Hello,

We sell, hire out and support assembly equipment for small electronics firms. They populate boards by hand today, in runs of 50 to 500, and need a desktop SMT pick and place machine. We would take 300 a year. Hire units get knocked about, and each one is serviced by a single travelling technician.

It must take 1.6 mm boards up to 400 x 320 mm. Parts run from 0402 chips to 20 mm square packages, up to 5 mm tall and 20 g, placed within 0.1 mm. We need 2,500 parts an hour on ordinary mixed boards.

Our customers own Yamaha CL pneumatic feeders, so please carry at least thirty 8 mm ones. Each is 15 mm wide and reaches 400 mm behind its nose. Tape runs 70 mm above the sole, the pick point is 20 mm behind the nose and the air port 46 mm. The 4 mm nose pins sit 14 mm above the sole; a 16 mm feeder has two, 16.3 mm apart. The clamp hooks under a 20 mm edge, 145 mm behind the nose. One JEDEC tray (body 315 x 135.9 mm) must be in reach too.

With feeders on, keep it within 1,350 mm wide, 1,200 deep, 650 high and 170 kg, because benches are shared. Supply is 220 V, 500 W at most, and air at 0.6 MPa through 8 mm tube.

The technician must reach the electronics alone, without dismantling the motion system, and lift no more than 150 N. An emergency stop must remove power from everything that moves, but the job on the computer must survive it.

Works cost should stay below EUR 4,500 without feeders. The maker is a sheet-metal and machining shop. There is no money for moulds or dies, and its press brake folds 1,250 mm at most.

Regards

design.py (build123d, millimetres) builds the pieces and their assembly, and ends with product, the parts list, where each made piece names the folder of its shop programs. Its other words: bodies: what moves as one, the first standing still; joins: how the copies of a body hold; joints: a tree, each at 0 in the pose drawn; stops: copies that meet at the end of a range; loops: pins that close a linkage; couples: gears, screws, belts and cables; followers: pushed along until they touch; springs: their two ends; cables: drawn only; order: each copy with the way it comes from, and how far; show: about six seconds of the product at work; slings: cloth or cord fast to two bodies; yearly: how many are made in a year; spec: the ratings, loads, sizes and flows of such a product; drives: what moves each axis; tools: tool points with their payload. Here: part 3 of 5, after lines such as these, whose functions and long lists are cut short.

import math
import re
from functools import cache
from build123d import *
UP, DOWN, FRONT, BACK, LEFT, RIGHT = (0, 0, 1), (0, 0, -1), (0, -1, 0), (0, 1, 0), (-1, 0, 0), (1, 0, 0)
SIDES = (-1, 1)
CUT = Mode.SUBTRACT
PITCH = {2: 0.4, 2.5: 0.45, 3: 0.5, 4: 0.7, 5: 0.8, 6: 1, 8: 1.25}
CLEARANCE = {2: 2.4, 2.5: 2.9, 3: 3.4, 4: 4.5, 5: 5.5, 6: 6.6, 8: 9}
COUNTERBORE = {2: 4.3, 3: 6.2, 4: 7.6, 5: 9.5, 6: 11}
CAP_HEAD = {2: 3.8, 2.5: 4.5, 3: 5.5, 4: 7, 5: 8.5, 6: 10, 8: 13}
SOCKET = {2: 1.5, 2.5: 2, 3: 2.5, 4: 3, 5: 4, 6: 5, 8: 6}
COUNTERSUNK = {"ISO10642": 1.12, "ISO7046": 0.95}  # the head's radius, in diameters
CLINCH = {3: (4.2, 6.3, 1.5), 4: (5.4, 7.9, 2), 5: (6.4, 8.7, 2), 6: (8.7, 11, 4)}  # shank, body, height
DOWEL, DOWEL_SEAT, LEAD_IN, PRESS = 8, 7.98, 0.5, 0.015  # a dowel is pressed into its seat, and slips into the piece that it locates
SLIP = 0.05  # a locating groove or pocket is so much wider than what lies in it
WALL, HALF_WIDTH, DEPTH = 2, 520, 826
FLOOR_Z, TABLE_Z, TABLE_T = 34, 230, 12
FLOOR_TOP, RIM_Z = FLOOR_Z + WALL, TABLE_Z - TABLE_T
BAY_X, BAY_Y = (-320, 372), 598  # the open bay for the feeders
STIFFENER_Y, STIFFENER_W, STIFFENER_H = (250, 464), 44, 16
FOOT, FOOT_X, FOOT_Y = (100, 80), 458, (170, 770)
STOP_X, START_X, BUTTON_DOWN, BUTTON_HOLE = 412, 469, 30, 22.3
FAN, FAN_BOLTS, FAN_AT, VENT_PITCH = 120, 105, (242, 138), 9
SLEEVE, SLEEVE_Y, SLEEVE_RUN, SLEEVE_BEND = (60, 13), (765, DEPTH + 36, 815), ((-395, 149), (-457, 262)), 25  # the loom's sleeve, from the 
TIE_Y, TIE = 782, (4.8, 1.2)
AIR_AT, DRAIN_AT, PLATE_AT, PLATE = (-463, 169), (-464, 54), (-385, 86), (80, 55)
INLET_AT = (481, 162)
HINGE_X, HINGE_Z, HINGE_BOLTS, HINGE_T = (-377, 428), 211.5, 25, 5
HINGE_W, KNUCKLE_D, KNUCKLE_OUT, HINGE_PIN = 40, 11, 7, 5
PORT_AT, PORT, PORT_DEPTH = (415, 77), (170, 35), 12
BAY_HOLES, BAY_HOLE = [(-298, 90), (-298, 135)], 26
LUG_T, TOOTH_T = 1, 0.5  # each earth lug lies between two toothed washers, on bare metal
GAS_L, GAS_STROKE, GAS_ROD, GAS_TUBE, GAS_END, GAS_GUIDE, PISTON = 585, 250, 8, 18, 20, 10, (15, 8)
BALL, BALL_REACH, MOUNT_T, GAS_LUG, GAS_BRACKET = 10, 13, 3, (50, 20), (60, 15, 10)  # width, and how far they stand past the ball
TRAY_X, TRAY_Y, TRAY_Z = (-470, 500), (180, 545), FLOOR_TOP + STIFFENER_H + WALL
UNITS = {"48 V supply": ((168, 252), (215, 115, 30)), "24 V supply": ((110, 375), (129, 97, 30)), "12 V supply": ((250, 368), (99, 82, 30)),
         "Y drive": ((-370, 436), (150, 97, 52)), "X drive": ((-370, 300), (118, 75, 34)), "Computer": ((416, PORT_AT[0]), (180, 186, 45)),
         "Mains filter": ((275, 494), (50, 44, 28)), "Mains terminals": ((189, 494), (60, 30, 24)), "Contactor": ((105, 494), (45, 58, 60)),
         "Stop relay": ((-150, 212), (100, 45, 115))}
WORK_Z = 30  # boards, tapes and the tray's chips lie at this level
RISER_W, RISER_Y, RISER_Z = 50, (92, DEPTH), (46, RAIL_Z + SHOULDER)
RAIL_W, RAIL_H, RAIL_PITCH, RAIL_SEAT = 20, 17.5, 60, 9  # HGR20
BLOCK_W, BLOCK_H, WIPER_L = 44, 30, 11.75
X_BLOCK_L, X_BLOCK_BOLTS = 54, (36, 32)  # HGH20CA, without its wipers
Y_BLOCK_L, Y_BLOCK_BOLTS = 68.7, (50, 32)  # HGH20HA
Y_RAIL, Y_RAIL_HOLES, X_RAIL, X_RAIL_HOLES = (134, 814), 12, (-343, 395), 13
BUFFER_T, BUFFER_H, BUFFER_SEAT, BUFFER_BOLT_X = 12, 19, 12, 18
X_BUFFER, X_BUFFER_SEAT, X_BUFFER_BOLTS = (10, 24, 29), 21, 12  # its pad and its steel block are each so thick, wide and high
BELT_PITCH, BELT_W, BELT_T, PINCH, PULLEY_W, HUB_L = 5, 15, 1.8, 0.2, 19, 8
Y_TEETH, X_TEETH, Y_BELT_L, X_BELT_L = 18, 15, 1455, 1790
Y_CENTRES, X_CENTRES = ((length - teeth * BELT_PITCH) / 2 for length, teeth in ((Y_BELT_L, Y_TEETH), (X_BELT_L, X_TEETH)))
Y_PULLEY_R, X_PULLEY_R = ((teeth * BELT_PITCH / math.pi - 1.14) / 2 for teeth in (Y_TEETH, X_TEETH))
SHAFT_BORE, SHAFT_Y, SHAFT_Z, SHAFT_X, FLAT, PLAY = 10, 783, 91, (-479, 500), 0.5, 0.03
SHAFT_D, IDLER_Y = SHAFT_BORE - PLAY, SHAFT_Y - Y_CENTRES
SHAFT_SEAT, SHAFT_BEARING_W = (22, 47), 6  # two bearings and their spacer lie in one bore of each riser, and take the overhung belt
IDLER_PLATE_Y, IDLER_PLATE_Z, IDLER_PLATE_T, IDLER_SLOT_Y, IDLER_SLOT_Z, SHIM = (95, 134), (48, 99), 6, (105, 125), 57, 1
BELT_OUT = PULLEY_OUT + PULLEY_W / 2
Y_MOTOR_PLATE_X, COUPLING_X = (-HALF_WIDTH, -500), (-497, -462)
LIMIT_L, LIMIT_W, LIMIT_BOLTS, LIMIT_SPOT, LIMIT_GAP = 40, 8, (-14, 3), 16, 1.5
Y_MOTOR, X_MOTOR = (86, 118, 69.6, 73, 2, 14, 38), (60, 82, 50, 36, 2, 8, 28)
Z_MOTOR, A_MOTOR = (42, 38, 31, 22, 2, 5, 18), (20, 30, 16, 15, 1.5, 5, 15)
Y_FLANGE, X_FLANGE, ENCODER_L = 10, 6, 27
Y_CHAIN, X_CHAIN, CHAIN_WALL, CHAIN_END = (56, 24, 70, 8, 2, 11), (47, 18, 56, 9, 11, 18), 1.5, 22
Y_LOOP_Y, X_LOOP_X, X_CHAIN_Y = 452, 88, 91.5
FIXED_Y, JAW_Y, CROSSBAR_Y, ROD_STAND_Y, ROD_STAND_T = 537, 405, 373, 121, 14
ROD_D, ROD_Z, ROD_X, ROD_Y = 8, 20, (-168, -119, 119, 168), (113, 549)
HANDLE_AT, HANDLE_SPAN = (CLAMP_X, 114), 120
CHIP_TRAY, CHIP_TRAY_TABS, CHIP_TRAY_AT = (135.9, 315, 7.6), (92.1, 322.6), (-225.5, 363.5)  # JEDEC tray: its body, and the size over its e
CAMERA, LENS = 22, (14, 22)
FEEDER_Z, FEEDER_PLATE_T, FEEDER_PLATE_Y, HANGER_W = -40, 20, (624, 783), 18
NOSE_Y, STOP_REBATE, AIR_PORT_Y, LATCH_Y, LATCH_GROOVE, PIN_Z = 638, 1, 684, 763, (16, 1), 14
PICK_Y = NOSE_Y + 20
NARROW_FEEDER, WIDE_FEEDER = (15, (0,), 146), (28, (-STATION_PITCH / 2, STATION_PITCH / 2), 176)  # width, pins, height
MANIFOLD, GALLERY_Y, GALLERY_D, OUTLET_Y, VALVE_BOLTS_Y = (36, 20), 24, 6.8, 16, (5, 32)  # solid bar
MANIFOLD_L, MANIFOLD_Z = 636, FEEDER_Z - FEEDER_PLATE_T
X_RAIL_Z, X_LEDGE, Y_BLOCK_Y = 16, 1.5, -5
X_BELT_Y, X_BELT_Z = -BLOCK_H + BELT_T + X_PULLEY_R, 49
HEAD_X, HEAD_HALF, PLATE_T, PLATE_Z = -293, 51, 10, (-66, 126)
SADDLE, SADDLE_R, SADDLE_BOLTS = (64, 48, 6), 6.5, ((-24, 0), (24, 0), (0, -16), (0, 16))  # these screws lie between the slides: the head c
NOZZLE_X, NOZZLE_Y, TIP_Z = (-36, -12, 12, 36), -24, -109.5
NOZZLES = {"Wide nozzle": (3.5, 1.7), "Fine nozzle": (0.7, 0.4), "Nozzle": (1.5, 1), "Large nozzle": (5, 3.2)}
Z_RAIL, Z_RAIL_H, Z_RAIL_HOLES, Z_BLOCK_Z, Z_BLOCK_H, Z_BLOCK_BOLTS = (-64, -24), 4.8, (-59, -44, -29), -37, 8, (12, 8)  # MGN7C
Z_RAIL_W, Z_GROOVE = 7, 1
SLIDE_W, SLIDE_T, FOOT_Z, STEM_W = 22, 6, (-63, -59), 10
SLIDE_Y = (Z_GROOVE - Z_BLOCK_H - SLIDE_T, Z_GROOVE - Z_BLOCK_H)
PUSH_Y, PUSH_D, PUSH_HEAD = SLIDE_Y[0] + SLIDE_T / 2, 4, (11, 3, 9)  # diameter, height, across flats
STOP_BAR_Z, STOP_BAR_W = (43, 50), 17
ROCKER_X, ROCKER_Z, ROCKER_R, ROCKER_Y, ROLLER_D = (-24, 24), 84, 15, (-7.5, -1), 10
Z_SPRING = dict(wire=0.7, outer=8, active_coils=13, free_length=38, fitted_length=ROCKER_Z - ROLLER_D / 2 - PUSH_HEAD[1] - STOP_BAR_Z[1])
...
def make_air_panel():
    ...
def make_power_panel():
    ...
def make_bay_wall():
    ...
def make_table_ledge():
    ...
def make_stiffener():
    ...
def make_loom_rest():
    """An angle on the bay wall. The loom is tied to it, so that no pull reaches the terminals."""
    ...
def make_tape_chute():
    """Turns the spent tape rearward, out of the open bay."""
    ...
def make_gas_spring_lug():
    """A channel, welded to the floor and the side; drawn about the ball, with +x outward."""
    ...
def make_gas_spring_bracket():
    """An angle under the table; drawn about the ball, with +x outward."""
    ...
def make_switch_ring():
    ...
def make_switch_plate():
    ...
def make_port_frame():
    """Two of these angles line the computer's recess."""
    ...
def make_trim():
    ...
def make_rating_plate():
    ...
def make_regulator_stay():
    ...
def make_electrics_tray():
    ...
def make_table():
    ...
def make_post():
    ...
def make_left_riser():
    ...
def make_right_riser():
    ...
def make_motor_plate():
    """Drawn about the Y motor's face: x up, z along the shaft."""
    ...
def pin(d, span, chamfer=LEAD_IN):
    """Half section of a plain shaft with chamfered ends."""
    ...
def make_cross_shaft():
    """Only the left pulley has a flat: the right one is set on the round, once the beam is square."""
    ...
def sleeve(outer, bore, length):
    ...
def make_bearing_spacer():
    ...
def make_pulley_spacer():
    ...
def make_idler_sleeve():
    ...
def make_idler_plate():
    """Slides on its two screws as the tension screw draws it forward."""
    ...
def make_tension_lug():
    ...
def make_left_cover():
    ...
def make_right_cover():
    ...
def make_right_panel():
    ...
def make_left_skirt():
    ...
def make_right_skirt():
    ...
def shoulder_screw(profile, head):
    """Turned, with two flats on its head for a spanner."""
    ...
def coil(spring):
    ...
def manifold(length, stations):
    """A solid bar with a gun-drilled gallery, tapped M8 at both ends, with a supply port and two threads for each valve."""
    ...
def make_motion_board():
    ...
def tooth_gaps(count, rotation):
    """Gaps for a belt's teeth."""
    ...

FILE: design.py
def make_head_plate():
    with BuildPart() as part:
        block(about(0, 2 * HEAD_HALF), (0, PLATE_T), PLATE_Z)
        block(about(0, SADDLE[0] + SLIP), (PLATE_T - SADDLE[2], PLATE_T), about(0, SADDLE[1] + SLIP), SADDLE_R, "y", CUT)
        for x in NOZZLE_X:  # grooves for MGN7 rails
            block(about(x, Z_RAIL_W + SLIP), (0, Z_GROOVE), (PLATE_Z[0] - 4, Z_RAIL[1] + 4), 3.2, "y", CUT)
        pad("y", pattern([(s * HEAD_HALF, EYE_CABLE_Z) for s in SIDES], RectangleRounded, 13, 14, 3.5), (0, PLATE_T), CUT)  # the camera's and light's leads
        seats([facing((x, PLATE_T, ROCKER_Z), BACK) for x in ROCKER_X], Z_MOTOR[3], PLATE_T)  # pilots of NEMA 17 motors
        SADDLE_SCREWS.clear(HEAD)
        Z_MOTOR_SCREWS.clear(HEAD, sink=3.5)
        EYE_CLAMP_SCREWS.clear(HEAD, sink=3.5)
        for screws in (X_GRIP_SCREWS, Z_RAIL_SCREWS, STOP_BAR_SCREWS, FORK_SCREWS, DECK_SCREWS):
            screws.tap(HEAD, through=PLATE_T)
        CHEEK_SCREWS.tap(HEAD)
    return part.part


def make_head_grip():
    """Presses eight teeth of the X belt to the head plate."""
    belt = X_BELT_Z - X_RAIL_Z
    with BuildPart() as part:
        block(about(0, 42), (PLATE_T, PLATE_T + 8), (belt - 9.5, belt + 19), 2, "y")
        block(about(0, 42), (PLATE_T, PLATE_T + BELT_T - PINCH), about(belt, BELT_W + 1), mode=CUT)
        pad("y", Pos(0, belt) * tooth_gaps(8, 90), (PLATE_T, PLATE_T + BELT_T + 2.2), CUT)
        X_GRIP_SCREWS.clear(HEAD)
    return part.part


def make_slide():
    half, stem, shoulder = SLIDE_W / 2, STEM_W / 2, Z_RAIL[1]
    with BuildPart() as part:
        pad("y", outline([(-half, FOOT_Z[0]), (half, FOOT_Z[0]), (half, shoulder), (stem, shoulder + 10, 8), (stem, STOP_BAR_Z[0]), (-stem, STOP_BAR_Z[0]),
                          (-stem, shoulder + 10, 8), (-half, shoulder)]), SLIDE_Y)
        block((-half, half), (NOZZLE_Y - half, SLIDE_Y[0]), FOOT_Z)
        rounds("z", [(0, NOZZLE_Y)], A_MOTOR[3], FOOT_Z, CUT)  # pilot of a NEMA 8 motor
        SLIDE_SCREWS.clear(SPINDLES[0], sink=2.2)
        A_MOTOR_SCREWS.bore(SPINDLES[0], CLEARANCE[2], (FOOT_Z[0] - FOOT_Z[1], 0))
        tapped([Pos(0, PUSH_Y, STOP_BAR_Z[0])], 3, 7.5)
    return part.part


PUSH_L = ROCKER_Z - ROLLER_D / 2 - STOP_BAR_Z[0]
PUSH_ROD = [(0, 6), (1.1, 6), (1.5, 5.6), (1.5, 1.5), (1.1, 1.5), (1.1, 0), (PUSH_D / 2, 0), (PUSH_D / 2, PUSH_HEAD[1] - PUSH_L),
            (PUSH_HEAD[0] / 2, PUSH_HEAD[1] - PUSH_L), (PUSH_HEAD[0] / 2, -PUSH_L), (0, -PUSH_L)]


def make_push_rod():
    """The rocker's roller bears on its head, the return spring under it."""
    return shoulder_screw(PUSH_ROD, PUSH_HEAD)


def make_slide_spring():
    return coil(Z_SPRING)


def make_stop_bar():
    """Seats the four springs, and stops the slides at the top."""
    with BuildPart() as part:
        block(about(0, 86), (-STOP_BAR_W, 0), STOP_BAR_Z)
        rounds("z", [(x, PUSH_Y) for x in NOZZLE_X], PUSH_D + 0.6, STOP_BAR_Z, CUT)
        STOP_BAR_SCREWS.clear(HEAD)
    return part.part


def make_rocker():
    front, back = ROCKER_Y
    with BuildPart() as part:
        with BuildSketch(mode=Mode.PRIVATE) as body:
            SlotCenterToCenter(2 * ROCKER_R, 8)
            Circle(6.5)
            fillet(body.vertices().filter_by(lambda v: abs(v.X) < 6 and abs(v.Y) > 3), 2.5)
        pad("y", body.sketch, ROCKER_Y)
        block(about(0, 3), (front, front + 2), (0, FORK_Z + 5))  # the flag
        rounds("y", [(i * ROCKER_R, 0) for i in SIDES], 5, (PUSH_Y + 2, front))
        rounds("y", [(i * ROCKER_R, 0) for i in SIDES], 3, (PUSH_Y + 2, back), CUT)
        seats([facing((0, back, 0), BACK)], Z_MOTOR[5], back - front)
        rounds("z", [(0, mid(ROCKER_Y))], 3, (-7, 0), CUT)
    return part.part


def make_seal_bush():
    """The rotary air seal: the motor's hollow shaft turns closely in the reamed and oiled brass."""
    with BuildPart() as part:
        block(about(0, A_MOTOR[0]), about(0, A_MOTOR[0]), (0, SEAL_FLANGE), 1)
        rounds("z", [(0, 0)], 12, (0, SEAL_H))
        rounds("z", [(0, 0)], SPIGOT[0] - SPIGOT_PLAY, (-SPIGOT[1], 0))
        seats([facing((0, 0, -SPIGOT[1]), DOWN)], *SEAL_BORE)
        rounds("z", [(0, 0)], 4.2, (0, SEAL_H), CUT)
        rounds("z", [(0, 0)], 5, (SEAL_H - 5, SEAL_H), CUT)
        SEAL_SCREWS.clear(SPINDLES[0] * Pos(0, NOZZLE_Y, SEAL_Z))
    return part.part


def make_nozzle_holder():
    with BuildPart() as part:
        turned(pin(HOLDER_D, HOLDER_Z))
        seats([Pos(0, 0, HOLDER_Z[1])], A_MOTOR[5], HOLDER_Z[1] - HOLDER_Z[0], through=True)
        rounds("y", [(0, HOLDER_SCREW_Z)], HOLDER_SCREWS.d, (-HOLDER_D, 0), CUT)
    return part.part


def make_camera_clamp():
    rear = EYE_Y + 16
    with BuildPart() as part:
        pad("z", outline([(-30, PLATE_T), (30, PLATE_T), (30, PLATE_T + 8), (11, PLATE_T + 8, 4), (11, rear), (-11, rear), (-11, PLATE_T + 8, 4), (-30, PLATE_T + 8)]), EYE_CLAMP_Z)
        seats([Pos(0, EYE_Y, EYE_CLAMP_Z[1])], LENS[0], EYE_CLAMP_Z[1] - EYE_CLAMP_Z[0])
        block(about(0, SLIT), (EYE_Y, rear), EYE_CLAMP_Z, mode=CUT)
        PINCH_SCREW.bore(HEAD, CLEARANCE[3], (-11, 0))
        PINCH_SCREW.tap(HEAD, through=2)
        EYE_CLAMP_SCREWS.tap(HEAD, through=1)
    return part.part


def make_deck():
    """Reaches over the beam, and carries the head board, the chain's end and the ejectors."""
    half, under = HEAD_HALF, DECK_Z - DECK_T
    with BuildPart() as part:
        pad("x", bent([(PLATE_T, PLATE_Z[1]), (PLATE_T, under), (DECK_BACK, under)], DECK_T), about(0, 2 * (half - 2 * DECK_T)))
        pad("y", bent([(half, DECK_DROP), (half, DECK_Z), (-half, DECK_Z), (-half, DECK_DROP)], DECK_T), (PLATE_T + 24, DECK_BACK - 16))
        DECK_SCREWS.clear(HEAD)
        HEAD_MANIFOLD_SCREWS.clear(HEAD)
        for pressed in (HEAD_STANDOFFS, DECK_CHAIN_NUTS, HOOD_NUTS):
            pressed.press_holes(HEAD)
    return part.part


def make_head_manifold():
    with BuildPart() as part:
        manifold(HEAD_MANIFOLD_L, EJECTOR_X)
        HEAD_MANIFOLD_SCREWS.tap(HEAD_MANIFOLD)
    return part.part


def make_head_hood():
    with BuildPart() as part:
        pad("x", bent(HOOD, HOOD_T), about(0, 2 * HEAD_HALF))
    return part.part


def make_head_tail():
    with BuildPart() as part:
        pad("x", bent(TAIL, HOOD_T), about(0, 2 * HEAD_HALF))
        pad("y", pattern([(8 * k, mid((TAIL[0][1], TAIL[1][1]))) for k in range(-2, 3)], SlotOverall, 22, 3, rotation=90), (TAIL[0][0] - HOOD_T, TAIL[0][0]), CUT)  # vents
    return part.part


def head_side(s, notch=()):
    through, edge = (s * HEAD_HALF, s * (HEAD_HALF + HOOD_T)), [(*corner, 2 * HOOD_T) for corner in (*TAIL[:-1], *HOOD[1:-1])]
    pad("x", outline([*edge, HOOD[-1], *HEAD_SIDE_UNDER[:2], *notch, HEAD_SIDE_UNDER[2]]), through)
    pad("x", pattern([(8, 124 + 10 * k) for k in range(4)], SlotOverall, 50, 4), through, CUT)
    HOOD_SCREWS.clear(HEAD)
    CHEEK_SCREWS.clear(HEAD)


def make_head_left_side():
    with BuildPart() as part:
        head_side(-1)
    return part.part


def make_head_right_side():
    (front, rear), low, top = about(X_CHAIN_Y + BLOCK_H + PLATE_T, X_CHAIN[0] + 4), HEAD_SIDE_UNDER[1][1], DECK_Z + X_CHAIN[1] + 3
    with BuildPart() as part:
        head_side(1, [(front, low), (front, top, 2), (rear, top, 2), (rear, low)])
    return part.part


# ---------------------------------------------------------------- standard parts

def hexagon(across_flats, centres=((0, 0),)):
    return pattern(centres, RegularPolygon, across_flats / 2, 6, major_radius=False)


def cross_recess(d, top):
    for across in (Rot(), Rot(0, 0, 90)):
        pad(Plane(across * Plane.XZ.location), outline([(-0.5 * d, top), (-0.15 * d, top - 0.45 * d), (0.15 * d, top - 0.45 * d), (0.5 * d, top)]), about(0, 0.2 * d), CUT)


@cache
def standard_part(name):
    kind, size = name.split()
    d, length = (*map(float, re.findall(r"[\d.]+", size)), 0)[:2]
    r, tip = d / 2, min(0.12 * d, 0.6)
    shank = [(0, -length), (r - tip, -length), (r, tip - length)]
    with BuildPart() as part:
        if kind == "ISO4762":
            head = CAP_HEAD[d] / 2
            turned([*shank, (r, 0), (head, 0), (head, 0.9 * d), (0.9 * head, d), (0, d)])
            pad("z", hexagon(SOCKET[d]), (0.45 * d, d), CUT)
        elif kind == "ISO7380":
            turned([*shank, (r, 0), (0.95 * d, 0), (0.95 * d, 0.1 * d), (0.75 * d, 0.38 * d), (0.42 * d, 0.55 * d), (0, 0.55 * d)])
            pad("z", hexagon(0.63 * d), (0.2 * d, d), CUT)
        elif kind == "ISO10642":
            turned([*shank, (r, r - COUNTERSUNK[kind] * d), (COUNTERSUNK[kind] * d, 0), (0, 0)])
            pad("z", hexagon(0.63 * d), (-0.44 * d, 0), CUT)
        elif kind == "ISO7046":
            turned([*shank, (r, r - COUNTERSUNK[kind] * d), (COUNTERSUNK[kind] * d, 0), (0, 0)])
            cross_recess(d, 0)
        elif kind == "ISO7045":
            turned([*shank, (r, 0), (0.93 * d, 0), (0.93 * d, 0.36 * d), (0.53 * d, 0.8 * d), (0, 0.8 * d)])
            cross_recess(d, 0.8 * d)
        elif kind == "ISO4026":
            turned([*shank, (r, 0), (0, 0)])
            pad("z", hexagon(r), (-0.39 * length, 0), CUT)
        elif kind == "ISO4032":
            pad("z", hexagon(CAP_HEAD[d]), (0, 0.8 * d))
            rounds("z", [(0, 0)], d, (0, d), CUT)
        elif kind == "ISO2338":
            turned(pin(d, (0, length), 0.6))
        elif kind == "CLINCH":
            neck, body, high = CLINCH[d]
            turned([(r, -0.9), (neck / 2, -0.9), (neck / 2, 0), (body / 2, 0), (body / 2, high), (r, high)])
        elif kind == "STANDOFF":
            turned([(r, 0), (CLINCH[d][0] / 2, 0), (CLINCH[d][0] / 2, length), (r, length)])
        elif kind == "STUD":
            turned([(0, 0), (r, 0), (r, length - tip), (r - tip, length), (0, length)])
        elif kind == "RIVET":
            dome = [(0.88 * d, 0), (0.75 * d, 0.33 * d), (0.4 * d, 0.54 * d), (0, 0.6 * d)]
            turned([(r, 0), *dome, *((x, -length - z) for x, z in dome[::-1]), (r, -length)])
    return part.part


def standard(name):
    return [place * standard_part(name) for place in STANDARD[name]]


BEARINGS = {"6900": (10, 13.8, 22, 6), "695": (5, 7.6, 13, 4), "623": (3, 5.2, ROLLER_D, 4)}  # bore, inner ring, outside, width


@cache
def inner_ring(name):
    bore, ring, _, width = BEARINGS[name]
    return sleeve(ring, bore, width)


@cache
def outer_ring(name):
    _, ring, outside, width = BEARINGS[name]
    with BuildPart() as part:
        turned([(ring / 2 + 0.05, 0.3), (0.42 * outside, 0.3), (0.42 * outside, 0), (outside / 2, 0), (outside / 2, width),
                (0.42 * outside, width), (0.42 * outside, width - 0.3), (ring / 2 + 0.05, width - 0.3)])
    return part.part


def make_o_ring(bore, cord):
    with BuildPart() as part:
        Torus((bore + cord) / 2, cord / 2)
    return part.part


# ---------------------------------------------------------------- bought units

def sunk(points, way, d, depth, male=False, pitch=None):
    """Threads of a bought unit: each begins at a point and runs along way."""
    return [{"male": male, "d": d, "pitch": pitch or PITCH[d], "from": list(point), "to": list(Vector(point) + Vector(way) * depth)} for point in points]


THREADS = {
    "Foot": sunk([(0, 0, FLOOR_Z)], DOWN, 8, 18),
    "Fan": sunk(level(grid(FAN_BOLTS, FAN_BOLTS), 0), UP, 4, 12),
    "Air inlet": sunk([(0, 0, 0)], DOWN, 14, 16, True, 1), "Air inlet nut": sunk([(0, 0, -WALL)], DOWN, 14, 4, False, 1),
    "Stop button": sunk([(0, 0, 0)], DOWN, 22, 14, True, 1), "Stop contacts": sunk([(0, 0, -WALL)], DOWN, 22, 13, False, 1),
    "Start button": sunk([(0, 0, 0)], DOWN, 22, 14, True, 1), "Start contacts": sunk([(0, 0, -WALL)], DOWN, 22, 13, False, 1),
    "Main switch": sunk([(i * 18, 0, -WALL) for i in SIDES], DOWN, 4, 9) + sunk([(0, 0, 14)], DOWN, 3, 10),
    "Filter regulator": sunk([(20, j * 13, 0) for j in SIDES], LEFT, 4, 8),
    **{name: sunk(level(unit_bolts(name), 0), UP, 4, 6) for name in SUPPLIES},
    **{name: sunk(level(grid(*bolts), BLOCK_H), DOWN, 5, 6) for name, bolts in (("Rail block", X_BLOCK_BOLTS), ("Y block", Y_BLOCK_BOLTS))},
    "Ball stud": sunk([(0, 0, BALL_REACH)], UP, 8, 12, True),
    **{f"Cross screw M{screws.d:g}x{screws.length:g}": sunk([(0, 0, -screws.d / 2)], DOWN, screws.d, screws.length - screws.d / 2, True) for screws in (HINGE_SCREWS, INLET_SCREWS)},
    "Slide block": sunk([(x, -Z_BLOCK_H, z) for x, z in grid(*Z_BLOCK_BOLTS)], BACK, 2, 2.8),
    **{name: sunk([(hub, 0, PULLEY_W + HUB_L / 2)], LEFT, 4, 6) + sunk([(0, hub, PULLEY_W + HUB_L / 2)], FRONT, 4, 6) for name, hub in (("Y pulley", 10), ("X pulley", 9))},
    "Z motor": sunk(level(grid(Z_MOTOR[2], Z_MOTOR[2]), 0), DOWN, 3, 4.5),
    "A motor": sunk(level(grid(A_MOTOR[2], A_MOTOR[2]), 0), DOWN, 2, 2.8) + sunk(level(SEAL_BOLTS, -A_MOTOR[1]), UP, 2, 2.8),
    "Camera": sunk([(i * 7, 0, 0) for i in SIDES], UP, 3, 5.5),
    "Handle": sunk([(i * HANDLE_SPAN / 2, 0, 0) for i in SIDES], UP, 5, 9.5),
    "Thumb screw": sunk([(0, 0, 0)], UP, 5, 28, True),
    "Hose barb": sunk([(0, 0, 0)], DOWN, 5, 4, True),
    "Manifold elbow": sunk([(0, 0, 0)], DOWN, 8, 7, True), "Manifold plug": sunk([(0, 0, 0)], DOWN, 8, 7, True),
    "Feeder valve": sunk([(0, y, 0) for y in VALVE_BOLTS_Y], DOWN, 2.5, 4, True), "Ejector": sunk([(0, y, 0) for y in VALVE_BOLTS_Y], DOWN, 2.5, 4, True),
}


def cut_threads(name):
    for thread in THREADS[name]:
        start, run = Vector(*thread["from"]), Vector(*thread["to"]) - Vector(*thread["from"])
        rounds(Plane(origin=start, z_dir=run), [(0, 0)], thread["d"], (0, run.length), Mode.ADD if thread["male"] else CUT)


def make_foot():
    with BuildPart() as part:
        block(about(0, FOOT[0]), about(0, FOOT[1]), (0, FLOOR_Z), 4)
        cut_threads("Foot")
    return part.part


def make_fan():
    with BuildPart() as part:
        block(about(0, FAN), about(0, FAN), (0, 25), 6)
        rounds("z", [(0, 0)], FAN - 5, (0, 25), CUT)
        rounds("z", [(0, 0)], 44, (2, 25))
        pad("z", pattern([Rot(0, 0, 90 * k) * Pos(39, 0) for k in range(4)], Rectangle, 40, 5), (22, 25))
        add([Rot(0, 0, 360 * k / 7) * Pos(37, 0, 11) * Rot(30, 0, 0) * Solid.make_box(36, 26, 1.5, Plane((-18, -13, 0))) for k in range(7)])
        cut_threads("Fan")
    return part.part


def make_grommet(hole):
    """Drawn from the wall's outer face."""
    r, inner = hole / 2, -WALL - 1.5
    with BuildPart() as part:
        turned([(r - 2, 1.5), (r + 2, 1.5), (r + 2, 0), (r, 0), (r, -WALL), (r + 0.6, -WALL), (r + 0.6, inner), (r - 2, inner)])
    return part.part


def make_loom_sleeve():
    """A flat braid. It guards the cables at the hole's edge, and leans toward the trough as it rises."""
    low, high = (Vector(x, SLEEVE_Y[1], z) for x, z in SLEEVE_RUN)
    back, rise = Vector(BACK), (high - low).normalized()
    stations = [(Vector(low.X, SLEEVE_Y[0], low.Z), back)]
    for corner, before, after in ((low, back, rise), (high, rise, -back)):
        for turn in (math.radians(15 * k) for k in range(7)):
            stations.append((corner + (before * (math.sin(turn) - 1) + after * (1 - math.cos(turn))) * SLEEVE_BEND, before * math.cos(turn) + after * math.sin(turn)))
    stations.append((Vector(high.X, SLEEVE_Y[2], high.Z), -back))
    with BuildPart() as part:
        for less, mode in ((0, Mode.ADD), (2, CUT)):
            section = pattern([(0, 0)], SlotOverall, SLEEVE[0] - less, SLEEVE[1] - less)
            loft([Plane(origin=point, x_dir=RIGHT, z_dir=(0, way.Y, way.Z)) * section for point, way in stations], ruled=True, mode=mode)
    return part.part


def make_cable_tie():
    (width, height), (band, t) = SLEEVE, TIE
    with BuildPart() as part:
        for more, mode in ((t, Mode.ADD), (0, CUT)):
            x, under, top, r = width / 2 + more, -WALL - more, height + more, height / 2 + more
            pad("y", outline([(-x, under, more), (x, under, more), (x, top, r), (-x, top, r)]), about(0, band), mode)
        block(about(0, 7), about(0, 8), (height + t / 2, height + 6), 1)
    return part.part


def make_air_inlet():
    with BuildPart() as part:
        pad("z", hexagon(17), (0, 5))
        rounds("z", [(0, 0)], 13, (-21, 10))
        cut_threads("Air inlet")
        rounds("z", [(0, 0)], 8.1, (-21, 10), CUT)  # for 8 mm tube
    return part.part


def make_air_inlet_nut():
    with BuildPart() as part:
        pad("z", hexagon(17), (-WALL - 4, -WALL))
        cut_threads("Air inlet nut")
    return part.part


def make_mains_inlet():
    with BuildPart() as part:
        pad("z", outline([(-25, 0, 5), (-15, -17, 2), (15, -17, 2), (25, 0, 5), (15, 17, 2), (-15, 17, 2)]), (0, 3))
        block(about(0, 27), about(0, 31), (-24, 0), 2)
        pad("z", outline([(-12, -3), (12, -3), (12, 8), (7, 13), (-7, 13), (-12, 8)]), (-14, 3), CUT)
        pad("z", pattern([(-7, 3), (0, 7), (7, 3)], Rectangle, 2, 4), (-14, -1))
        block(about(0, 22), (-14, -6), (2, 3), mode=CUT)  # the fuse drawer
        pad("z", pattern([(-7, 3), (0, 7), (7, 3)], Rectangle, 0.8, 4.8), (-31, -24))
        INLET_SCREWS.clear(on_back(*INLET_AT))
    return part.part


def make_hinge(j):
    """The lower leaf with the pin (j = -1), or the upper one; each has two of the four knuckles."""
    half, edge = HINGE_W / 2, KNUCKLE_D / 2 + 0.5
    with BuildPart() as part:
        block(about(0, HINGE_W), (j * edge, j * half), (0, HINGE_T), 1)
        for middle in (-j * 0.75 * half, j * 0.25 * half):
            rounds("x", [(0, KNUCKLE_OUT)], KNUCKLE_D, about(middle, half / 2 - 0.2))
            block(about(middle, half / 2 - 0.2), (0, j * (edge + 1)), (KNUCKLE_OUT - KNUCKLE_D / 2 + 0.5, HINGE_T))
        rounds("x", [(0, KNUCKLE_OUT)], HINGE_PIN + 0.06 * (j > 0), about(0, HINGE_W - 0.2), CUT if j > 0 else Mode.ADD)
        (LID_SCREWS if j > 0 else HINGE_SCREWS).clear(HINGES[0])
    return part.part


def ball_socket():
    """The end of a gas spring, about its ball; it opens toward +x."""
    rounds("x", [(0, 0)], BALL + 6, (-7, 4))
    rounds("z", [(0, 0)], BALL, (BALL / 2, GAS_END))
    Sphere(BALL / 2 + 0.03, mode=CUT)
    rounds("x", [(0, 0)], BALL - 2, (0, BALL / 2), CUT)


def make_gas_spring_rod():
    piston = GAS_END + GAS_STROKE + GAS_GUIDE
    with BuildPart() as part:
        ball_socket()
        rounds("z", [(0, 0)], GAS_ROD, (GAS_END, piston))
        rounds("z", [(0, 0)], PISTON[0], (piston, piston + PISTON[1]))
    return part.part


def make_gas_spring_tube():
    mouth = GAS_L - GAS_END - GAS_STROKE
    with BuildPart() as part:
        ball_socket()
        rounds("z", [(0, 0)], GAS_TUBE, (GAS_END, mouth))
        rounds("z", [(0, 0)], PISTON[0] + 0.06, (GAS_END + 4, mouth - GAS_GUIDE), CUT)
        rounds("z", [(0, 0)], GAS_ROD + 0.06, (mouth - GAS_GUIDE, mouth), CUT)
    return part.part

def make_ball_stud():
    with BuildPart() as part:
        Sphere(BALL / 2)
        rounds("z", [(0, 0)], 6, (0, BALL_REACH))
        pad("z", hexagon(CAP_HEAD[8]), (BALL_REACH - 3, BALL_REACH))
        cut_threads("Ball stud")
    return part.part


def make_toothed_washer():
    """DIN 6798 A, for M4; drawn pressed flat."""
    with BuildPart() as part:
        turned([(2.15, 0), (4, 0), (4, TOOTH_T), (2.15, TOOTH_T)])
        pad("z", pattern([Rot(0, 0, 30 * k) * Pos(3.7, 0) for k in range(12)], Rectangle, 1.2, 0.4), (0, TOOTH_T), CUT)
    return part.part


def make_main_switch():
    with BuildPart() as part:
        block(about(0, 48), about(0, 48), (-WALL - 52, -WALL), 5)
        rounds("z", [(0, 0)], 8, (-WALL, 4))
        block(about(0, 6), about(0, 6), (4, 14), 1)
        cut_threads("Main switch")
    return part.part


def make_switch_dial():
    with BuildPart() as part:
        rounds("z", [(0, 0)], 68, (0, 4))
        turned([(32, 4), (34, 4), (34, 10), (32, 10)])
        pad("z", pattern([Rot(0, 0, turn) * Pos(33, 0) for turn in (62, 90, 160, 198, 318)], Rectangle, 4, 11), (6, 10), CUT)  # for padlocks
        rounds("z", [(0, 0)], 10, (0, 4), CUT)
        SWITCH_SCREWS.clear(SWITCH_PLACE)
        SWITCH_SCREWS.bore(SWITCH_PLACE, 8.5, (0, 2))
    return part.part


def make_switch_knob():
    with BuildPart() as part:
        turned([(0, 4.5), (31.5, 4.5), (31.5, 14, 1), (28, 14), (27, 10), (0, 10)])
        pad("z", outline([(0, 22, 2), (-7, 8, 12), (-4, -36, 2), (4, -36, 2), (7, 8, 12)]), (10.5, 24))
        rounds("z", [(0, 0)], 12, (10, 11))
        pad("z", outline([(-4, 20), (4, 20), (5.5, 26), (-5.5, 26)]), (4.5, 10), CUT)  # the window for the dial's mark
        pad("z", pattern([Rot(0, 0, turn) * Pos(25.5, 0) for turn in (62, 198, 318)], Rectangle, 2.5, 8), (4.5, 10), CUT)  # for padlocks
        block(about(0, 6), about(0, 6), (4.5, 14), 1, mode=CUT)
        KNOB_SCREW.clear(SWITCH_PLACE, sink=3)
    return part.part


def make_stop_button():
    with BuildPart() as part:
        turned([(0, 0), (11, 0), (11, 1), (15, 1), (15, 11), (12, 11), (12, 18), (19, 20), (19, 31, 4), (0, 33)])
        cut_threads("Stop button")
    return part.part


def make_start_button():
    with BuildPart() as part:
        turned([(0, 0), (12.5, 0), (12.5, 1), (10.5, 2.5), (8.5, 2.5), (8.5, 1.5), (8, 1.5), (8, 3), (0, 3)])
        cut_threads("Start button")
    return part.part


def make_button_contacts(name):
    with BuildPart() as part:
        block(about(0, 30), about(0, 30), (-42, -WALL), 3)
        cut_threads(name)
    return part.part


def make_filter_regulator():
    with BuildPart() as part:
        block(about(0, 40), about(0, 40), about(0, 36), 3)
        turned([(0, 18), (13, 18), (13, 28), (15, 28), (15, 46, 2), (0, 46)])
        turned([(0, -18), (17, -18), (17, -78, 12), (4, -78), (4, -88), (0, -88)])
        rounds("x", [(0, 0)], 10, (-28, -20))
        rounds("x", [(0, 0)], 40, (-44, -28))  # the gauge, behind the window
        rounds("y", [(0, 0)], 14, (-34, 34))
        rounds("z", [(0, -28)], 12, (-18, 0))
        cut_threads("Filter regulator")
    return part.part


def make_unit(name):
    """A cased electrical unit; its terminals are the low ledge along its rear, and the contactor has a second along its front."""
    length, width, height = UNITS[name][1]
    with BuildPart() as part:
        block(about(0, length), about(0, width), (0, height), 1)
        for j in {"Computer": (), "Contactor": SIDES}.get(name, (1,)):
            block(about(0, length - 12), (j * (width / 2 - 12), j * width / 2), (height - 12, height), mode=CUT)
            rounds("z", [(9.5 * k, j * (width / 2 - 6)) for k in range(-int(length / 19) + 1, int(length / 19))], 6, (height - 12, height - 10))
        if length > 90:
            pad("z", pattern([(8 * k, -6) for k in range(-int(length / 16) + 1, int(length / 16))], Rectangle, 4, width - 34), (height - 3, height), CUT)
        if name in SUPPLIES:
            cut_threads(name)
        else:
            pad("z", pattern(unit_bolts(name), RectangleRounded, 14, 14, 2), (0, WALL))
            rounds("z", unit_bolts(name), CLEARANCE[4], (0, WALL), CUT)
        if name == "Computer":  # supply, HDMI, VGA, four USB, network, two audio jacks and the power button
            face, row = (length / 2 - 6, length / 2), PORT_AT[1] - TRAY_Z
            for y, z, size in ((-66, -3, (9, 9)), (-50, -4, (15, 6)), (-25, -3, (20, 9)), (2, 2, (13, 6)), (2, -6, (13, 6)), (19, -3, (14, 12)), (36, 2, (13, 6)), (36, -6, (13, 6))):
                block(face, about(y, size[0]), about(row + z, size[1]), mode=CUT)
            rounds("x", [(49, row - 4), (58, row - 4)], 4, face, CUT)
            rounds("x", [(71, row + 7)], 13, (length / 2, length / 2 + 2))
            for k, (y, z) in enumerate(COMPUTER_SOCKETS):
                block((-length / 2, SOCKET_DEPTH - length / 2), about(y, 6 if k else 10), about(z, 13 if k else 9), mode=CUT)
    return part.part


def make_rail(length, holes):
    half, centres = RAIL_W / 2, [((k - (holes - 1) / 2) * RAIL_PITCH, 0) for k in range(holes)]
    flank = [(half, 0), (half, 5), (half - 2.5, 7.5), (half - 2.5, 10.5), (half, 13), (half, 15.5), (half - 2, RAIL_H)]
    with BuildPart() as part:
        pad("x", outline([*flank, *((-y, z) for y, z in flank[::-1])]), about(0, length))
        rounds("z", centres, 6, (0, RAIL_H), CUT)
        rounds("z", centres, COUNTERBORE[5], (RAIL_SEAT, RAIL_H), CUT)
    return part.part


def rail_way(span):
    half = RAIL_W / 2 + 0.05
    flank = [(half, 0), (half, 5.2), (half - 2.4, 7.6), (half - 2.4, 10.4), (half, 12.8), (half, RAIL_H + 0.05)]
    pad("x", outline([*flank, *((-y, z) for y, z in flank[::-1])]), span, CUT)


def make_rail_block(name, length):
    with BuildPart() as part:
        block(about(0, length), about(0, BLOCK_W), (4.6, BLOCK_H), 0.5, "x")
        rail_way(about(0, length))
        cut_threads(name)
    return part.part


def make_block_wiper(length):
    span = (length / 2, length / 2 + WIPER_L)
    with BuildPart() as part:
        block(span, about(0, BLOCK_W - 1), (4.6, BLOCK_H - 0.5), 2, "x")
        rail_way(span)
    return part.part


def make_y_buffer():
    bolts = [(i * BUFFER_BOLT_X, 0) for i in SIDES]
    with BuildPart() as part:
        block(about(0, RISER_W), about(0, BUFFER_T), (0, BUFFER_H), 1.5)
        rounds("z", bolts, CLEARANCE[4], (0, BUFFER_H), CUT)
        rounds("z", bolts, COUNTERBORE[4], (BUFFER_SEAT, BUFFER_H), CUT)
    return part.part


def make_x_buffer():
    """The pad, from the rail's end outward. It has 4 to give before the head reaches a cover's screws."""
    t, width, height = X_BUFFER
    with BuildPart() as part:
        block((0, t), about(0, width), (0, height), 1, "x")
    return part.part


def make_x_buffer_block():
    t, width, height = X_BUFFER
    with BuildPart() as part:
        block((t, 2 * t), about(0, width), (0, height))
        X_BUFFER_SCREWS.clear(X_BUFFERS[0], sink=height - X_BUFFER_SEAT)
    return part.part


def make_motor(motor, name, flange=0):
    """A stepper's case, behind its face at z = 0. With a flange it is screwed on from behind, and has an encoder."""
    frame, length, bolts, pilot, spigot, shaft, _ = motor
    half, corner = frame / 2, frame / 10
    with BuildPart() as part:
        if flange:
            block((-half, half), (-half, half), (-length, 0), corner)
            notch = frame - bolts + 10
            pad("z", pattern(grid(frame, frame), RectangleRounded, notch, notch, 4), (-length, -flange), CUT)
            rounds("z", grid(bolts, bolts), CLEARANCE[5 if frame > 60 else 4], (-flange, 0), CUT)
            rounds("z", [(0, 0)], frame - (2 if frame > 60 else 10), (-length - ENCODER_L, -length))  # the encoder's cap
            way = -1 if frame > 60 else 1  # sockets for the motor and encoder leads
            block((way * (half - 10), way * (half + 10)), about(0, 32), (-length - 20, -length + 16), 2, "x")
        else:
            pad("z", outline([(i * half - a * corner * i, j * half - (1 - a) * corner * j) for i, j, order in ((1, 1, (0, 1)), (-1, 1, (1, 0)), (-1, -1, (0, 1)), (1, -1, (1, 0))) for a in order])
                if frame > 20 else outline([(i * half, j * half, 1) for i, j in ((1, 1), (-1, 1), (-1, -1), (1, -1))]), (-length, 0))
            block((half, half + 3), about(0, frame / 2.5), (-length + 1, -length + 8))  # the socket
            cut_threads(name)
        rounds("z", [(0, 0)], pilot, (0, spigot))
        if name == "A motor":
            rounds("z", [(0, 0)], SPIGOT[0], (-length, -length + SPIGOT[1] + 0.1), CUT)
        rounds("z", [(0, 0)], 0.55 * frame + 0.4, (-0.8 * length - 0.1, -0.2 * length + 0.1), CUT)
        rounds("z", [(0, 0)], shaft + 0.1, (-length - 0.1, spigot), CUT)
    return part.part


def make_rotor(motor, hollow=False):
    frame, length, _, _, spigot, shaft, reach = motor
    with BuildPart() as part:
        turned(pin(shaft, (-length - 7.5 * hollow, reach), 0.3))
        rounds("z", [(0, 0)], 0.55 * frame, (-0.8 * length, -0.2 * length))
        # a hollow shaft's flat is short, so that round lands seal it in the holder
        block((shaft / 2 - FLAT, shaft), about(0, shaft), about(FOOT_Z[1] - HOLDER_SCREW_Z, 4) if hollow else (spigot + 3, reach), mode=CUT)
        if hollow:
            rounds("z", [(0, 0)], 2.5, (-length - 8, reach), CUT)
    return part.part


def make_pulley(teeth, radius, name=None, bore=13):
    """An HTD 5M pulley with flanges: with a hub and set screw, or else an idler bored for two 695 bearings."""
    with BuildPart() as part:
        rounds("z", [(0, 0)], 2 * radius, (1, PULLEY_W - 1))
        rounds("z", [Rot(0, 0, 360 * k / teeth) * Pos(radius - 0.6, 0) for k in range(teeth)], 3.1, (1, PULLEY_W - 1), CUT)
        for span in ((0, 1), (PULLEY_W - 1, PULLEY_W)):
            rounds("z", [(0, 0)], round(2 * radius + 5), span)
        if name:
            rounds("z", [(0, 0)], 2 * THREADS[name][0]["from"][0], (PULLEY_W, PULLEY_W + HUB_L))
            rounds("z", [(0, 0)], bore, (0, PULLEY_W + HUB_L), CUT)
            cut_threads(name)
        else:
            rounds("z", [(0, 0)], bore - 1.5, (0, PULLEY_W), CUT)
            for span in ((0, 4), (PULLEY_W - 4, PULLEY_W)):
                rounds("z", [(0, 0)], bore - PRESS, span, CUT)
    return part.part


def make_belt(centres, radius):
    with BuildPart() as part:
        with BuildSketch():
            SlotCenterToCenter(centres, 2 * (radius + BELT_T))
            SlotCenterToCenter(centres, 2 * radius, mode=CUT)
        extrude(amount=BELT_W / 2, both=True)
    return part.part


def make_coupling():
    length = COUPLING_X[1] - COUPLING_X[0]
    with BuildPart() as part:
        turned([(Y_MOTOR[5] / 2, 0), (16, 0), (16, 14), (14.5, 14), (14.5, length - 14), (16, length - 14), (16, length), (SHAFT_BORE / 2, length), (SHAFT_BORE / 2, 17), (Y_MOTOR[5] / 2, 17)])
        for span in ((0, 13), (length - 13, length)):  # slit clamp hubs
            block((0, 16), about(0, 1), span, mode=CUT)
        rounds("y", [(11.5, 7), (11.5, length - 7)], 6, (5, 16), CUT)
    return part.part


def make_limit_sensor():
    """It senses at its +x end; its lead leaves the other."""
    with BuildPart() as part:
        block(about(0, LIMIT_L), about(0, LIMIT_W), (0, LIMIT_W), 0.5, "x")
        rounds("z", [(x, 0) for x in LIMIT_BOLTS], CLEARANCE[3], (0, LIMIT_W), CUT)
    return part.part


def make_light_barrier():
    with BuildPart() as part:
        block(about(0, 14), about(0, 42), (0, 2), 2)
        block(about(0, 20), about(0, 11), (0, 38), 1.5, "y")
        rounds("x", [(0, WORK_Z + 4)], 6, (10, 10.5))
        rounds("z", [(0, -16), (0, 16)], CLEARANCE[3], (0, 2), CUT)
    return part.part


def make_drag_chain(chain):
    """An energy chain about the middle of its loop, which lies toward +x."""
    width, height, radius, loop, below, above = chain
    pitch, half, t = chain_pitch(chain), height / 2, CHAIN_WALL
    pivots = [Vector(-pitch * k, -radius) for k in range(below, 0, -1)] + [Vector(0, -radius).rotate(Axis.Z, 180 * k / loop) for k in range(loop)]
    pivots += [Vector(-pitch * k, radius) for k in range(above + 1)]
    links = [Pos((a + b) / 2) * Rot(0, 0, math.degrees(math.atan2((b - a).Y, (b - a).X))) for a, b in zip(pivots, pivots[1:])]
    long, short = pitch / 2 - 0.4, pitch / 2 * (1 - half / radius) - 0.6
    with BuildSketch(mode=Mode.PRIVATE) as cheek:
        with Locations(*links):
            Polygon((-long, -half), (long, -half), (long, 0), (short, half), (-short, half), (-long, 0), align=None)
        with Locations(*pivots[1:-1]):
            Circle(0.3 * height)
            Circle(0.12 * height, mode=CUT)
    bars = pattern([link * Pos(0, j * (half - t / 2)) for link in links for j in SIDES], Rectangle, 0.62 * pitch, t)
    with BuildPart() as part:
        for j in SIDES:
            pad("y", cheek.sketch, (j * width / 2, j * (width / 2 - t)))
        pad("y", bars, about(0, width - 2 * t))
        for upper, end in ((False, pivots[0]), (True, pivots[-1])):
            bracket = (end.Y - half, end.Y - half + t)
            block((end.X - CHAIN_END, end.X + pitch / 2), about(0, width), bracket)
            rounds("z", [bolt[:2] for bolt in chain_bolts(chain, upper)], CLEARANCE[4], bracket, CUT)
    return part.part


def make_guide_rod():
    with BuildPart() as part:
        turned(pin(ROD_D, ROD_Y), [Rot(-90, 0, 0)])
    return part.part


def make_rod_stand():
    """SK8."""
    with BuildPart() as part:
        pad("y", outline([(-21, 0), (21, 0), (21, 6), (9, 6), (9, 32.8), (-9, 32.8), (-9, 6), (-21, 6)]), about(0, ROD_STAND_T))
        rounds("y", [(0, ROD_Z)], ROD_D, about(0, ROD_STAND_T), CUT)
        block(about(0, 1.2), about(0, ROD_STAND_T), (ROD_Z, 33), mode=CUT)
        rounds("x", [(0, 28)], 4, about(0, 18))
        rounds("z", [(-16, 0), (16, 0)], CLEARANCE[5], (0, 6), CUT)
    return part.part


def make_thumb_screw():
    with BuildPart() as part:
        cut_threads("Thumb screw")
        rounds("z", [(0, 0)], 14, (28, 34))
        rounds("z", [Rot(0, 0, 30 * k) * Pos(7.3, 0) for k in range(12)], 1.6, (28, 34), CUT)
    return part.part


def make_handle():
    """A folding handle, laid forward."""
    half = HANDLE_SPAN / 2
    with BuildPart() as part:
        with BuildLine(Plane.XY.offset(9), mode=Mode.PRIVATE) as bail:
            FilletPolyline((-half, -5), (-half, -21), (half, -21), (half, -5), radius=10)
        sweep(Plane(origin=(-half, -5, 9), z_dir=FRONT) * pattern([(0, 0)], Circle, 4), bail.wire())
        turned([(0, 0), (7.5, 0), (7.5, 17, 3), (0, 17)], [Pos(i * half, 0, 0) for i in SIDES])
        cut_threads("Handle")
    return part.part


def make_chip_tray():
    width, length, height = CHIP_TRAY
    with BuildPart() as part:
        block(about(0, width), about(0, length), (0, height), 2)
        block(about(0, CHIP_TRAY_TABS[0]), about(0, CHIP_TRAY_TABS[1]), (height - 4, height - 1.5), 2)
        pad("z", pattern([(18.6 * i, 19.6 * (j + 0.5)) for i in range(-3, 4) for j in range(-8, 8)], Rectangle, 15, 16), (height - 3, height), CUT)
    return part.part


def make_slab(size, t, r):
    with BuildPart() as part:
        block(about(0, size[0]), about(0, size[1]), (0, t), r)
    return part.part


def make_disc(d, t):
    with BuildPart() as part:
        rounds("z", [(0, 0)], d, (0, t))
    return part.part


def make_camera():
    with BuildPart() as part:
        block(about(0, CAMERA), about(0, CAMERA), (0, CAMERA), 1.5)
        turned([(0, CAMERA), (LENS[0] / 2, CAMERA), (LENS[0] / 2, CAMERA + LENS[1]), (5, CAMERA + LENS[1]), (4, CAMERA + LENS[1] - 2), (0, CAMERA + LENS[1] - 2)])
        block(about(0, 8), (-CAMERA / 2 - 2, 0), (7, 13))  # the socket
        cut_threads("Camera")
    return part.part


def feeder_base(width, pins):
    """What all feeders share: the nose with its pins, the sole, and the toggle clamp that hooks under the plate's rear edge."""
    rear = FEEDER_PLATE_Y[1] - NOSE_Y
    block(about(0, width), (0, rear + 12), (0, 22))
    rounds("y", [(x, PIN_Z) for x in pins], 4, (-6, 0))
    pad("x", outline([(rear, 0), (rear, -FEEDER_PLATE_T), (rear - 8, -FEEDER_PLATE_T), (rear - 8, -FEEDER_PLATE_T - 5), (rear + 12, -FEEDER_PLATE_T - 5, 5), (rear + 12, 0)]), about(0, 6))


@cache
def make_tape_feeder(width, pins, high):
    """Frame, tape guide, sprocket, feed lever, film reel and reel holder of a CL type feeder."""
    half, tape, pick = width / 2, WORK_Z - FEEDER_Z, PICK_Y - NOSE_Y
    with BuildPart() as part:
        feeder_base(width, pins)
        pad("x", outline([(1, 22), (1, tape - 4), (104, tape - 4), (150, 88), (178, 92), (186, high - 12), (240, high - 4, 20), (330, 96, 20), (400, 40, 20), (400, -20, 20), (250, -20), (175, 10), (175, 22)]), (-half, -half + 3))
        block((-half + 3, half - 1), (1, 100), (22, tape - 4))
        block((-half + 0.5, half - 0.5), (4, 96), (tape - 4, tape + 1), 1, "y")
        block(about(0, width - 7), about(pick, 7), (tape, tape + 1), mode=CUT)
        pad("x", pattern([(50, tape), (74, tape)], Rectangle, 8, 5), (-half + 3, half), CUT)
        rounds("x", [(30, 42)], 38, (half - 1, half))
        pad("x", outline([(100, 50), (104, 76, 3), (126, 86), (140, 108, 3), (152, 106, 3), (138, 70), (118, 44, 4)]), (-2.5, 2.5))
        rounds("x", [(112, 66), (132, 84)], 11, (-half + 3, half - 2))
        rounds("x", [(232, high - 46)], 76, (-half + 3, half - 3))
        pad("x", outline([(180, 100), (182, high, 4), (194, high, 4), (204, 108)]), (-half + 3, -half + 7))
        rounds("x", [(189, high - 7)], 9, (-half + 3, half - 4))
        rounds("x", [(300, 50), (360, 14)], 34, (-half, -half + 3), CUT)
    return part.part


def make_feeder_handle():
    with BuildPart() as part:
        block((-7.5, 7.5), (170, 180), (106, 124), 2, "x")
        block((-4.5, -0.5), (180, 181), (106, 124))
        add(make_tape_feeder(*NARROW_FEEDER), mode=CUT)
    return part.part


def make_valve(name, length, height):
    """A 10 mm solenoid valve, or an ejector with its valve, on two captive screws."""
    with BuildPart() as part:
        block(about(0, 10), (0, 37), (0, height), 0.5)
        block(about(0, 9), (37, length), (2, height - 2), 1, "y")
        rounds("z", [(0, y) for y in VALVE_BOLTS_Y], CAP_HEAD[2.5], (height, height + 2))
        if name == "Ejector":
            rounds("y", [(0, 6)], 7, (-3, 0))
            rounds("y", [(0, height)], 9, (VALVE_BOLTS_Y[0] + 4, VALVE_BOLTS_Y[1] - 4))  # the reservoir that blows the part off when the valve shuts
        cut_threads(name)
    return part.part


def make_manifold_fitting(name):
    with BuildPart() as part:
        cut_threads(name)
        pad("z", hexagon(12), (0, 4))
        if name == "Manifold elbow":
            rounds("z", [(0, 0)], 10, (4, 15))
            rounds("y", [(0, 10)], 10, (-14, 0))
            rounds("z", [(0, 0)], 4.5, (-7, 11), CUT)
            rounds("y", [(0, 10)], 6, (-14, 0), CUT)
    return part.part


def make_slide_rail():
    """MGN7."""
    flank = [(3.5, 0), (3.5, -2.4), (2.9, -3), (3.5, -3.6), (3.5, -Z_RAIL_H)]
    with BuildPart() as part:
        pad("z", outline([*flank, *((-x, y) for x, y in flank[::-1])]), Z_RAIL)
        Z_RAIL_SCREWS.clear(Z_WAYS[0], sink=2.3)
    return part.part


def make_slide_block():
    flank = [(3.53, 0), (3.53, -2.45), (2.98, -3), (3.53, -3.55), (3.53, -Z_RAIL_H - 0.03)]
    with BuildPart() as part:
        block(about(0, 17), (-Z_BLOCK_H, -1.5), about(0, 22.5))
        pad("z", outline([*flank, *((-x, y) for x, y in flank[::-1])]), about(0, 22.5), CUT)
        cut_threads("Slide block")
    return part.part


def make_slot_sensor():
    with BuildPart() as part:
        block(about(0, 8), (-13, 0), (FORK_Z, FORK_Z + 15))
        block(about(0, 8), (ROCKER_Y[0] - 1, ROCKER_Y[0] + 3), (FORK_Z, FORK_Z + 7), mode=CUT)
        block(about(0, 24), (-2.5, 0), (FORK_Z + 8, FORK_Z + 15), 2, "y")
        FORK_SCREWS.clear(ROCKERS[0])
    return part.part


def make_hose_barb():
    with BuildPart() as part:
        cut_threads("Hose barb")
        pad("z", hexagon(7), (0, 3))
        turned([(0, 3), (1.3, 3), (1.3, 7), (1.7, 7), (1.25, 10), (0, 10)])
        rounds("z", [(0, 0)], 1.8, (-4, 10), CUT)
    return part.part


def make_nozzle(outer, bore):
    """Drawn from the holder's mouth; the O-ring on its shank holds and seals it."""
    tip, way, r = TIP_Z - HOLDER_Z[0], 1, outer / 2
    with BuildPart() as part:
        turned([(way, 10), (2, 10), (2.45, 9.5), (2.45, 7.7), (1.7, 7.7), (1.7, 6.3), (2.45, 6.3), (2.45, 0), (4, 0), (4, -2), (6, -2), (6, -5), (2.6, -8), (max(r, 1.6), -13),
                (r, -15), (r, tip), (bore / 2, tip), (bore / 2, -13), (way, -11)])
    return part.part


if __name__ == "__main__":
    plug = make_disc(COUNTERBORE[5], 2.2)
    narrow_feeder, feeder_handle = make_tape_feeder(*NARROW_FEEDER), make_feeder_handle()
    wide_feeder = make_tape_feeder(*WIDE_FEEDER)

    def at(places, piece):
        return [place * piece for place in places]

    def on_spindles(x, y, z, turn=Rot()):
        return [spindle * Pos(x, y, z) * turn for spindle in SPINDLES]

    def manifold_ends(end):
        return [manifold * facing((end * way * length / 2, GALLERY_Y, MANIFOLD[1] / 2), (end * way, 0, 0), UP)
                for manifold, length, way in ((FEEDER_MANIFOLD, MANIFOLD_L, 1), (HEAD_MANIFOLD, HEAD_MANIFOLD_L, -1))]

    nozzles = dict(zip(NOZZLES, on_spindles(0, NOZZLE_Y, HOLDER_Z[0])))
    assembly = Compound(children=[
        CHASSIS * make_floor(),  # Floor-1
        CHASSIS * make_apron(),  # Apron-1
        CHASSIS * make_left_side(),  # Left side-1
        CHASSIS * make_right_side(),  # Right side-1
        CHASSIS * make_air_panel(),  # Air panel-1
        CHASSIS * make_power_panel(),  # Power panel-1
        CHASSIS * make_bay_wall(),  # Bay wall-1
        CHASSIS * make_table_ledge(),  # Table ledge-1
        *at([Pos(0, y, FLOOR_TOP) for y in STIFFENER_Y], make_stiffener()),  # Stiffener
        TIE_PLACE * make_loom_rest(),  # Loom rest-1
        CHASSIS * make_tape_chute(),  # Tape chute-1
        *at(GAS_LUGS, make_gas_spring_lug()),  # Gas spring lug
        *at(GAS_BRACKETS, make_gas_spring_bracket()),  # Gas spring bracket
        *at(GAS_RODS, make_gas_spring_rod()),  # Gas spring rod
        *at(GAS_TUBES, make_gas_spring_tube()),  # Gas spring tube
        *at(BALL_STUDS, make_ball_stud()),  # Ball stud
        SWITCH_PLACE * make_switch_ring(),  # Switch ring-1
        SWITCH_PLACE * make_switch_plate(),  # Switch plate-1
        *at([PORT_PLACE, PORT_PLACE * Rot(0, 0, 180)], make_port_frame()),  # Port frame
        TRIM_PLACE * make_trim(),  # Trim-1
        on_back(*PLATE_AT) * make_rating_plate(),  # Rating plate-1
        *at(FEET, make_foot()),  # Foot
        FAN_PLACE * make_fan(),  # Fan-1
        CHASSIS * make_loom_sleeve(),  # Loom sleeve-1
        TIE_PLACE * make_cable_tie(),  # Cable tie-1
        on_back(*DRAIN_AT) * make_grommet(11),  # Drain grommet-1
        *at([facing((x, BAY_Y, z), BACK) for x, z in BAY_HOLES], make_grommet(BAY_HOLE)),  # Bay grommet
        on_back(*AIR_AT) * make_air_inlet(),  # Air inlet-1
        on_back(*AIR_AT) * make_air_inlet_nut(),  # Air inlet nut-1
        on_back(*INLET_AT) * make_mains_inlet(),  # Mains inlet-1
        *at(HINGES, make_hinge(-1)),  # Hinge
        *at(HINGES, make_hinge(1)),  # Hinge leaf
        SWITCH_PLACE * make_main_switch(),  # Main switch-1
        SWITCH_PLACE * make_switch_dial(),  # Switch dial-1
        SWITCH_PLACE * make_switch_knob(),  # Switch knob-1
        STOP_PLACE * sleeve(60, BUTTON_HOLE, 1),  # Stop legend-1
        STOP_PLACE * make_stop_button(),  # Stop button-1
        STOP_PLACE * make_button_contacts("Stop contacts"),  # Stop contacts-1
        START_PLACE * make_start_button(),  # Start button-1
        START_PLACE * make_button_contacts("Start contacts"),  # Start contacts-1
        *at([place * Pos(0, 0, TOOTH_T) for place in EARTH_PLACES], sleeve(10, 4.3, LUG_T)),  # Earth lug
        *at([place * Pos(0, 0, z) for z in (0, TOOTH_T + LUG_T) for place in EARTH_PLACES], make_toothed_washer()),  # Toothed washer
        REGULATOR * make_regulator_stay(),  # Regulator stay-1
        REGULATOR * make_filter_regulator(),  # Filter regulator-1
        CHASSIS * make_electrics_tray(),  # Electrics tray-1
        UNIT["48 V supply"] * make_unit("48 V supply"),  # 48 V supply-1
        UNIT["24 V supply"] * make_unit("24 V supply"),  # 24 V supply-1
        UNIT["12 V supply"] * make_unit("12 V supply"),  # 12 V supply-1
        UNIT["Y drive"] * make_unit("Y drive"),  # Y drive-1
        UNIT["X drive"] * make_unit("X drive"),  # X drive-1
        UNIT["Computer"] * make_unit("Computer"),  # Computer-1
        UNIT["Mains filter"] * make_unit("Mains filter"),  # Mains filter-1
        UNIT["Mains terminals"] * make_unit("Mains terminals"),  # Mains terminals-1
        UNIT["Contactor"] * make_unit("Contactor"),  # Contactor-1
        UNIT["Stop relay"] * make_unit("Stop relay"),  # Stop relay-1
        MOTION_PLACE * make_motion_board(),  # Motion board-1

        TABLE * make_table(),  # Table-1
        *at(POSTS, make_post()),  # Post
        RAIL[-1] * make_left_riser(),  # Left riser-1
        RAIL[1] * make_right_riser(),  # Right riser-1
        *at(Y_RAILS, make_rail(Y_RAIL[1] - Y_RAIL[0], Y_RAIL_HOLES)),  # Y rail
        X_RAIL_PLACE * make_rail(X_RAIL[1] - X_RAIL[0], X_RAIL_HOLES),  # X rail-1
        *at(Y_BLOCKS, make_rail_block("Y block", Y_BLOCK_L)),  # Y block
        *at([place * Rot(0, 0, turn) for place in Y_BLOCKS for turn in (0, 180)], make_block_wiper(Y_BLOCK_L)),  # Y wiper
        X_BLOCK * make_rail_block("Rail block", X_BLOCK_L),  # Rail block-1
        *at([X_BLOCK * Rot(0, 0, turn) for turn in (0, 180)], make_block_wiper(X_BLOCK_L)),  # Block wiper
        *at([place * Pos(0, 0, RAIL_H - RAIL_SEAT - 2.2) for place in Y_RAIL_SCREWS.places + X_RAIL_SCREWS.places], plug),  # Rail plug
        *at([RAIL[s] * Pos(0, y, RISER_Z[1]) for s in SIDES for y in Y_BUFFER_Y], make_y_buffer()),  # Y buffer
        *at(X_BUFFERS, make_x_buffer()),  # X buffer
        *at(X_BUFFERS, make_x_buffer_block()),  # X buffer block
        Y_MOTOR_PLACE * make_motor_plate(),  # Motor plate-1
        Y_MOTOR_PLACE * make_motor(Y_MOTOR, "Y motor", Y_FLANGE),  # Y motor-1
        Y_MOTOR_PLACE * make_rotor(Y_MOTOR),  # Y rotor-1
        TABLE * facing((COUPLING_X[0], SHAFT_Y, SHAFT_Z), RIGHT, FRONT) * make_coupling(),  # Coupling-1
        TABLE * Pos(0, SHAFT_Y, SHAFT_Z) * make_cross_shaft(),  # Cross shaft-1
        *at(SHAFT_BEARINGS, inner_ring("6900")),  # Shaft bearing inner
        *at(SHAFT_BEARINGS, outer_ring("6900")),  # Shaft bearing outer
        *at([place * Pos(0, 0, SHAFT_BEARING_W) for place in SHAFT_BEARINGS[::2]], make_bearing_spacer()),  # Bearing spacer
        *at([place * Pos(0, 0, SHAFT_BEARING_W) for place in SHAFT_BEARINGS[1::2]], make_pulley_spacer()),  # Pulley spacer
        *at(Y_PULLEYS, make_pulley(Y_TEETH, Y_PULLEY_R, "Y pulley", SHAFT_BORE)),  # Y pulley
        *at(Y_IDLERS, make_pulley(Y_TEETH, Y_PULLEY_R)),  # Y idler
        *at(IDLER_BEARINGS, inner_ring("695")),  # Idler bearing inner
        *at(IDLER_BEARINGS, outer_ring("695")),  # Idler bearing outer
        *at([idler * Pos(0, 0, 4) for idler in IDLERS], make_idler_sleeve()),  # Idler sleeve
        *at([idler * Pos(0, 0, -SHIM) for idler in IDLERS], sleeve(8, 5.1, SHIM)),  # Idler shim
        *at(IDLER_PLATES, make_idler_plate()),  # Idler plate
        *at(TENSION_PLATES, make_tension_lug()),  # Tension lug
        *at([TABLE * facing((out(s, BELT_OUT), mid((IDLER_Y, SHAFT_Y)), SHAFT_Z), RIGHT, BACK) for s in SIDES], make_belt(Y_CENTRES, Y_PULLEY_R)),  # Y belt

        *at(Y_LIMITS, make_limit_sensor()),  # Y limit sensor
        *at(X_LIMITS, make_limit_sensor()),  # X limit sensor
        *at(BARRIERS, make_light_barrier()),  # Light barrier
        RAIL[-1] * make_left_cover(),  # Left cover-1
        RAIL[1] * make_right_cover(),  # Right cover-1
        RAIL[1] * make_right_panel(),  # Right panel-1
        RAIL[-1] * make_left_skirt(),  # Left skirt-1
        RAIL[1] * make_right_skirt(),  # Right skirt-1
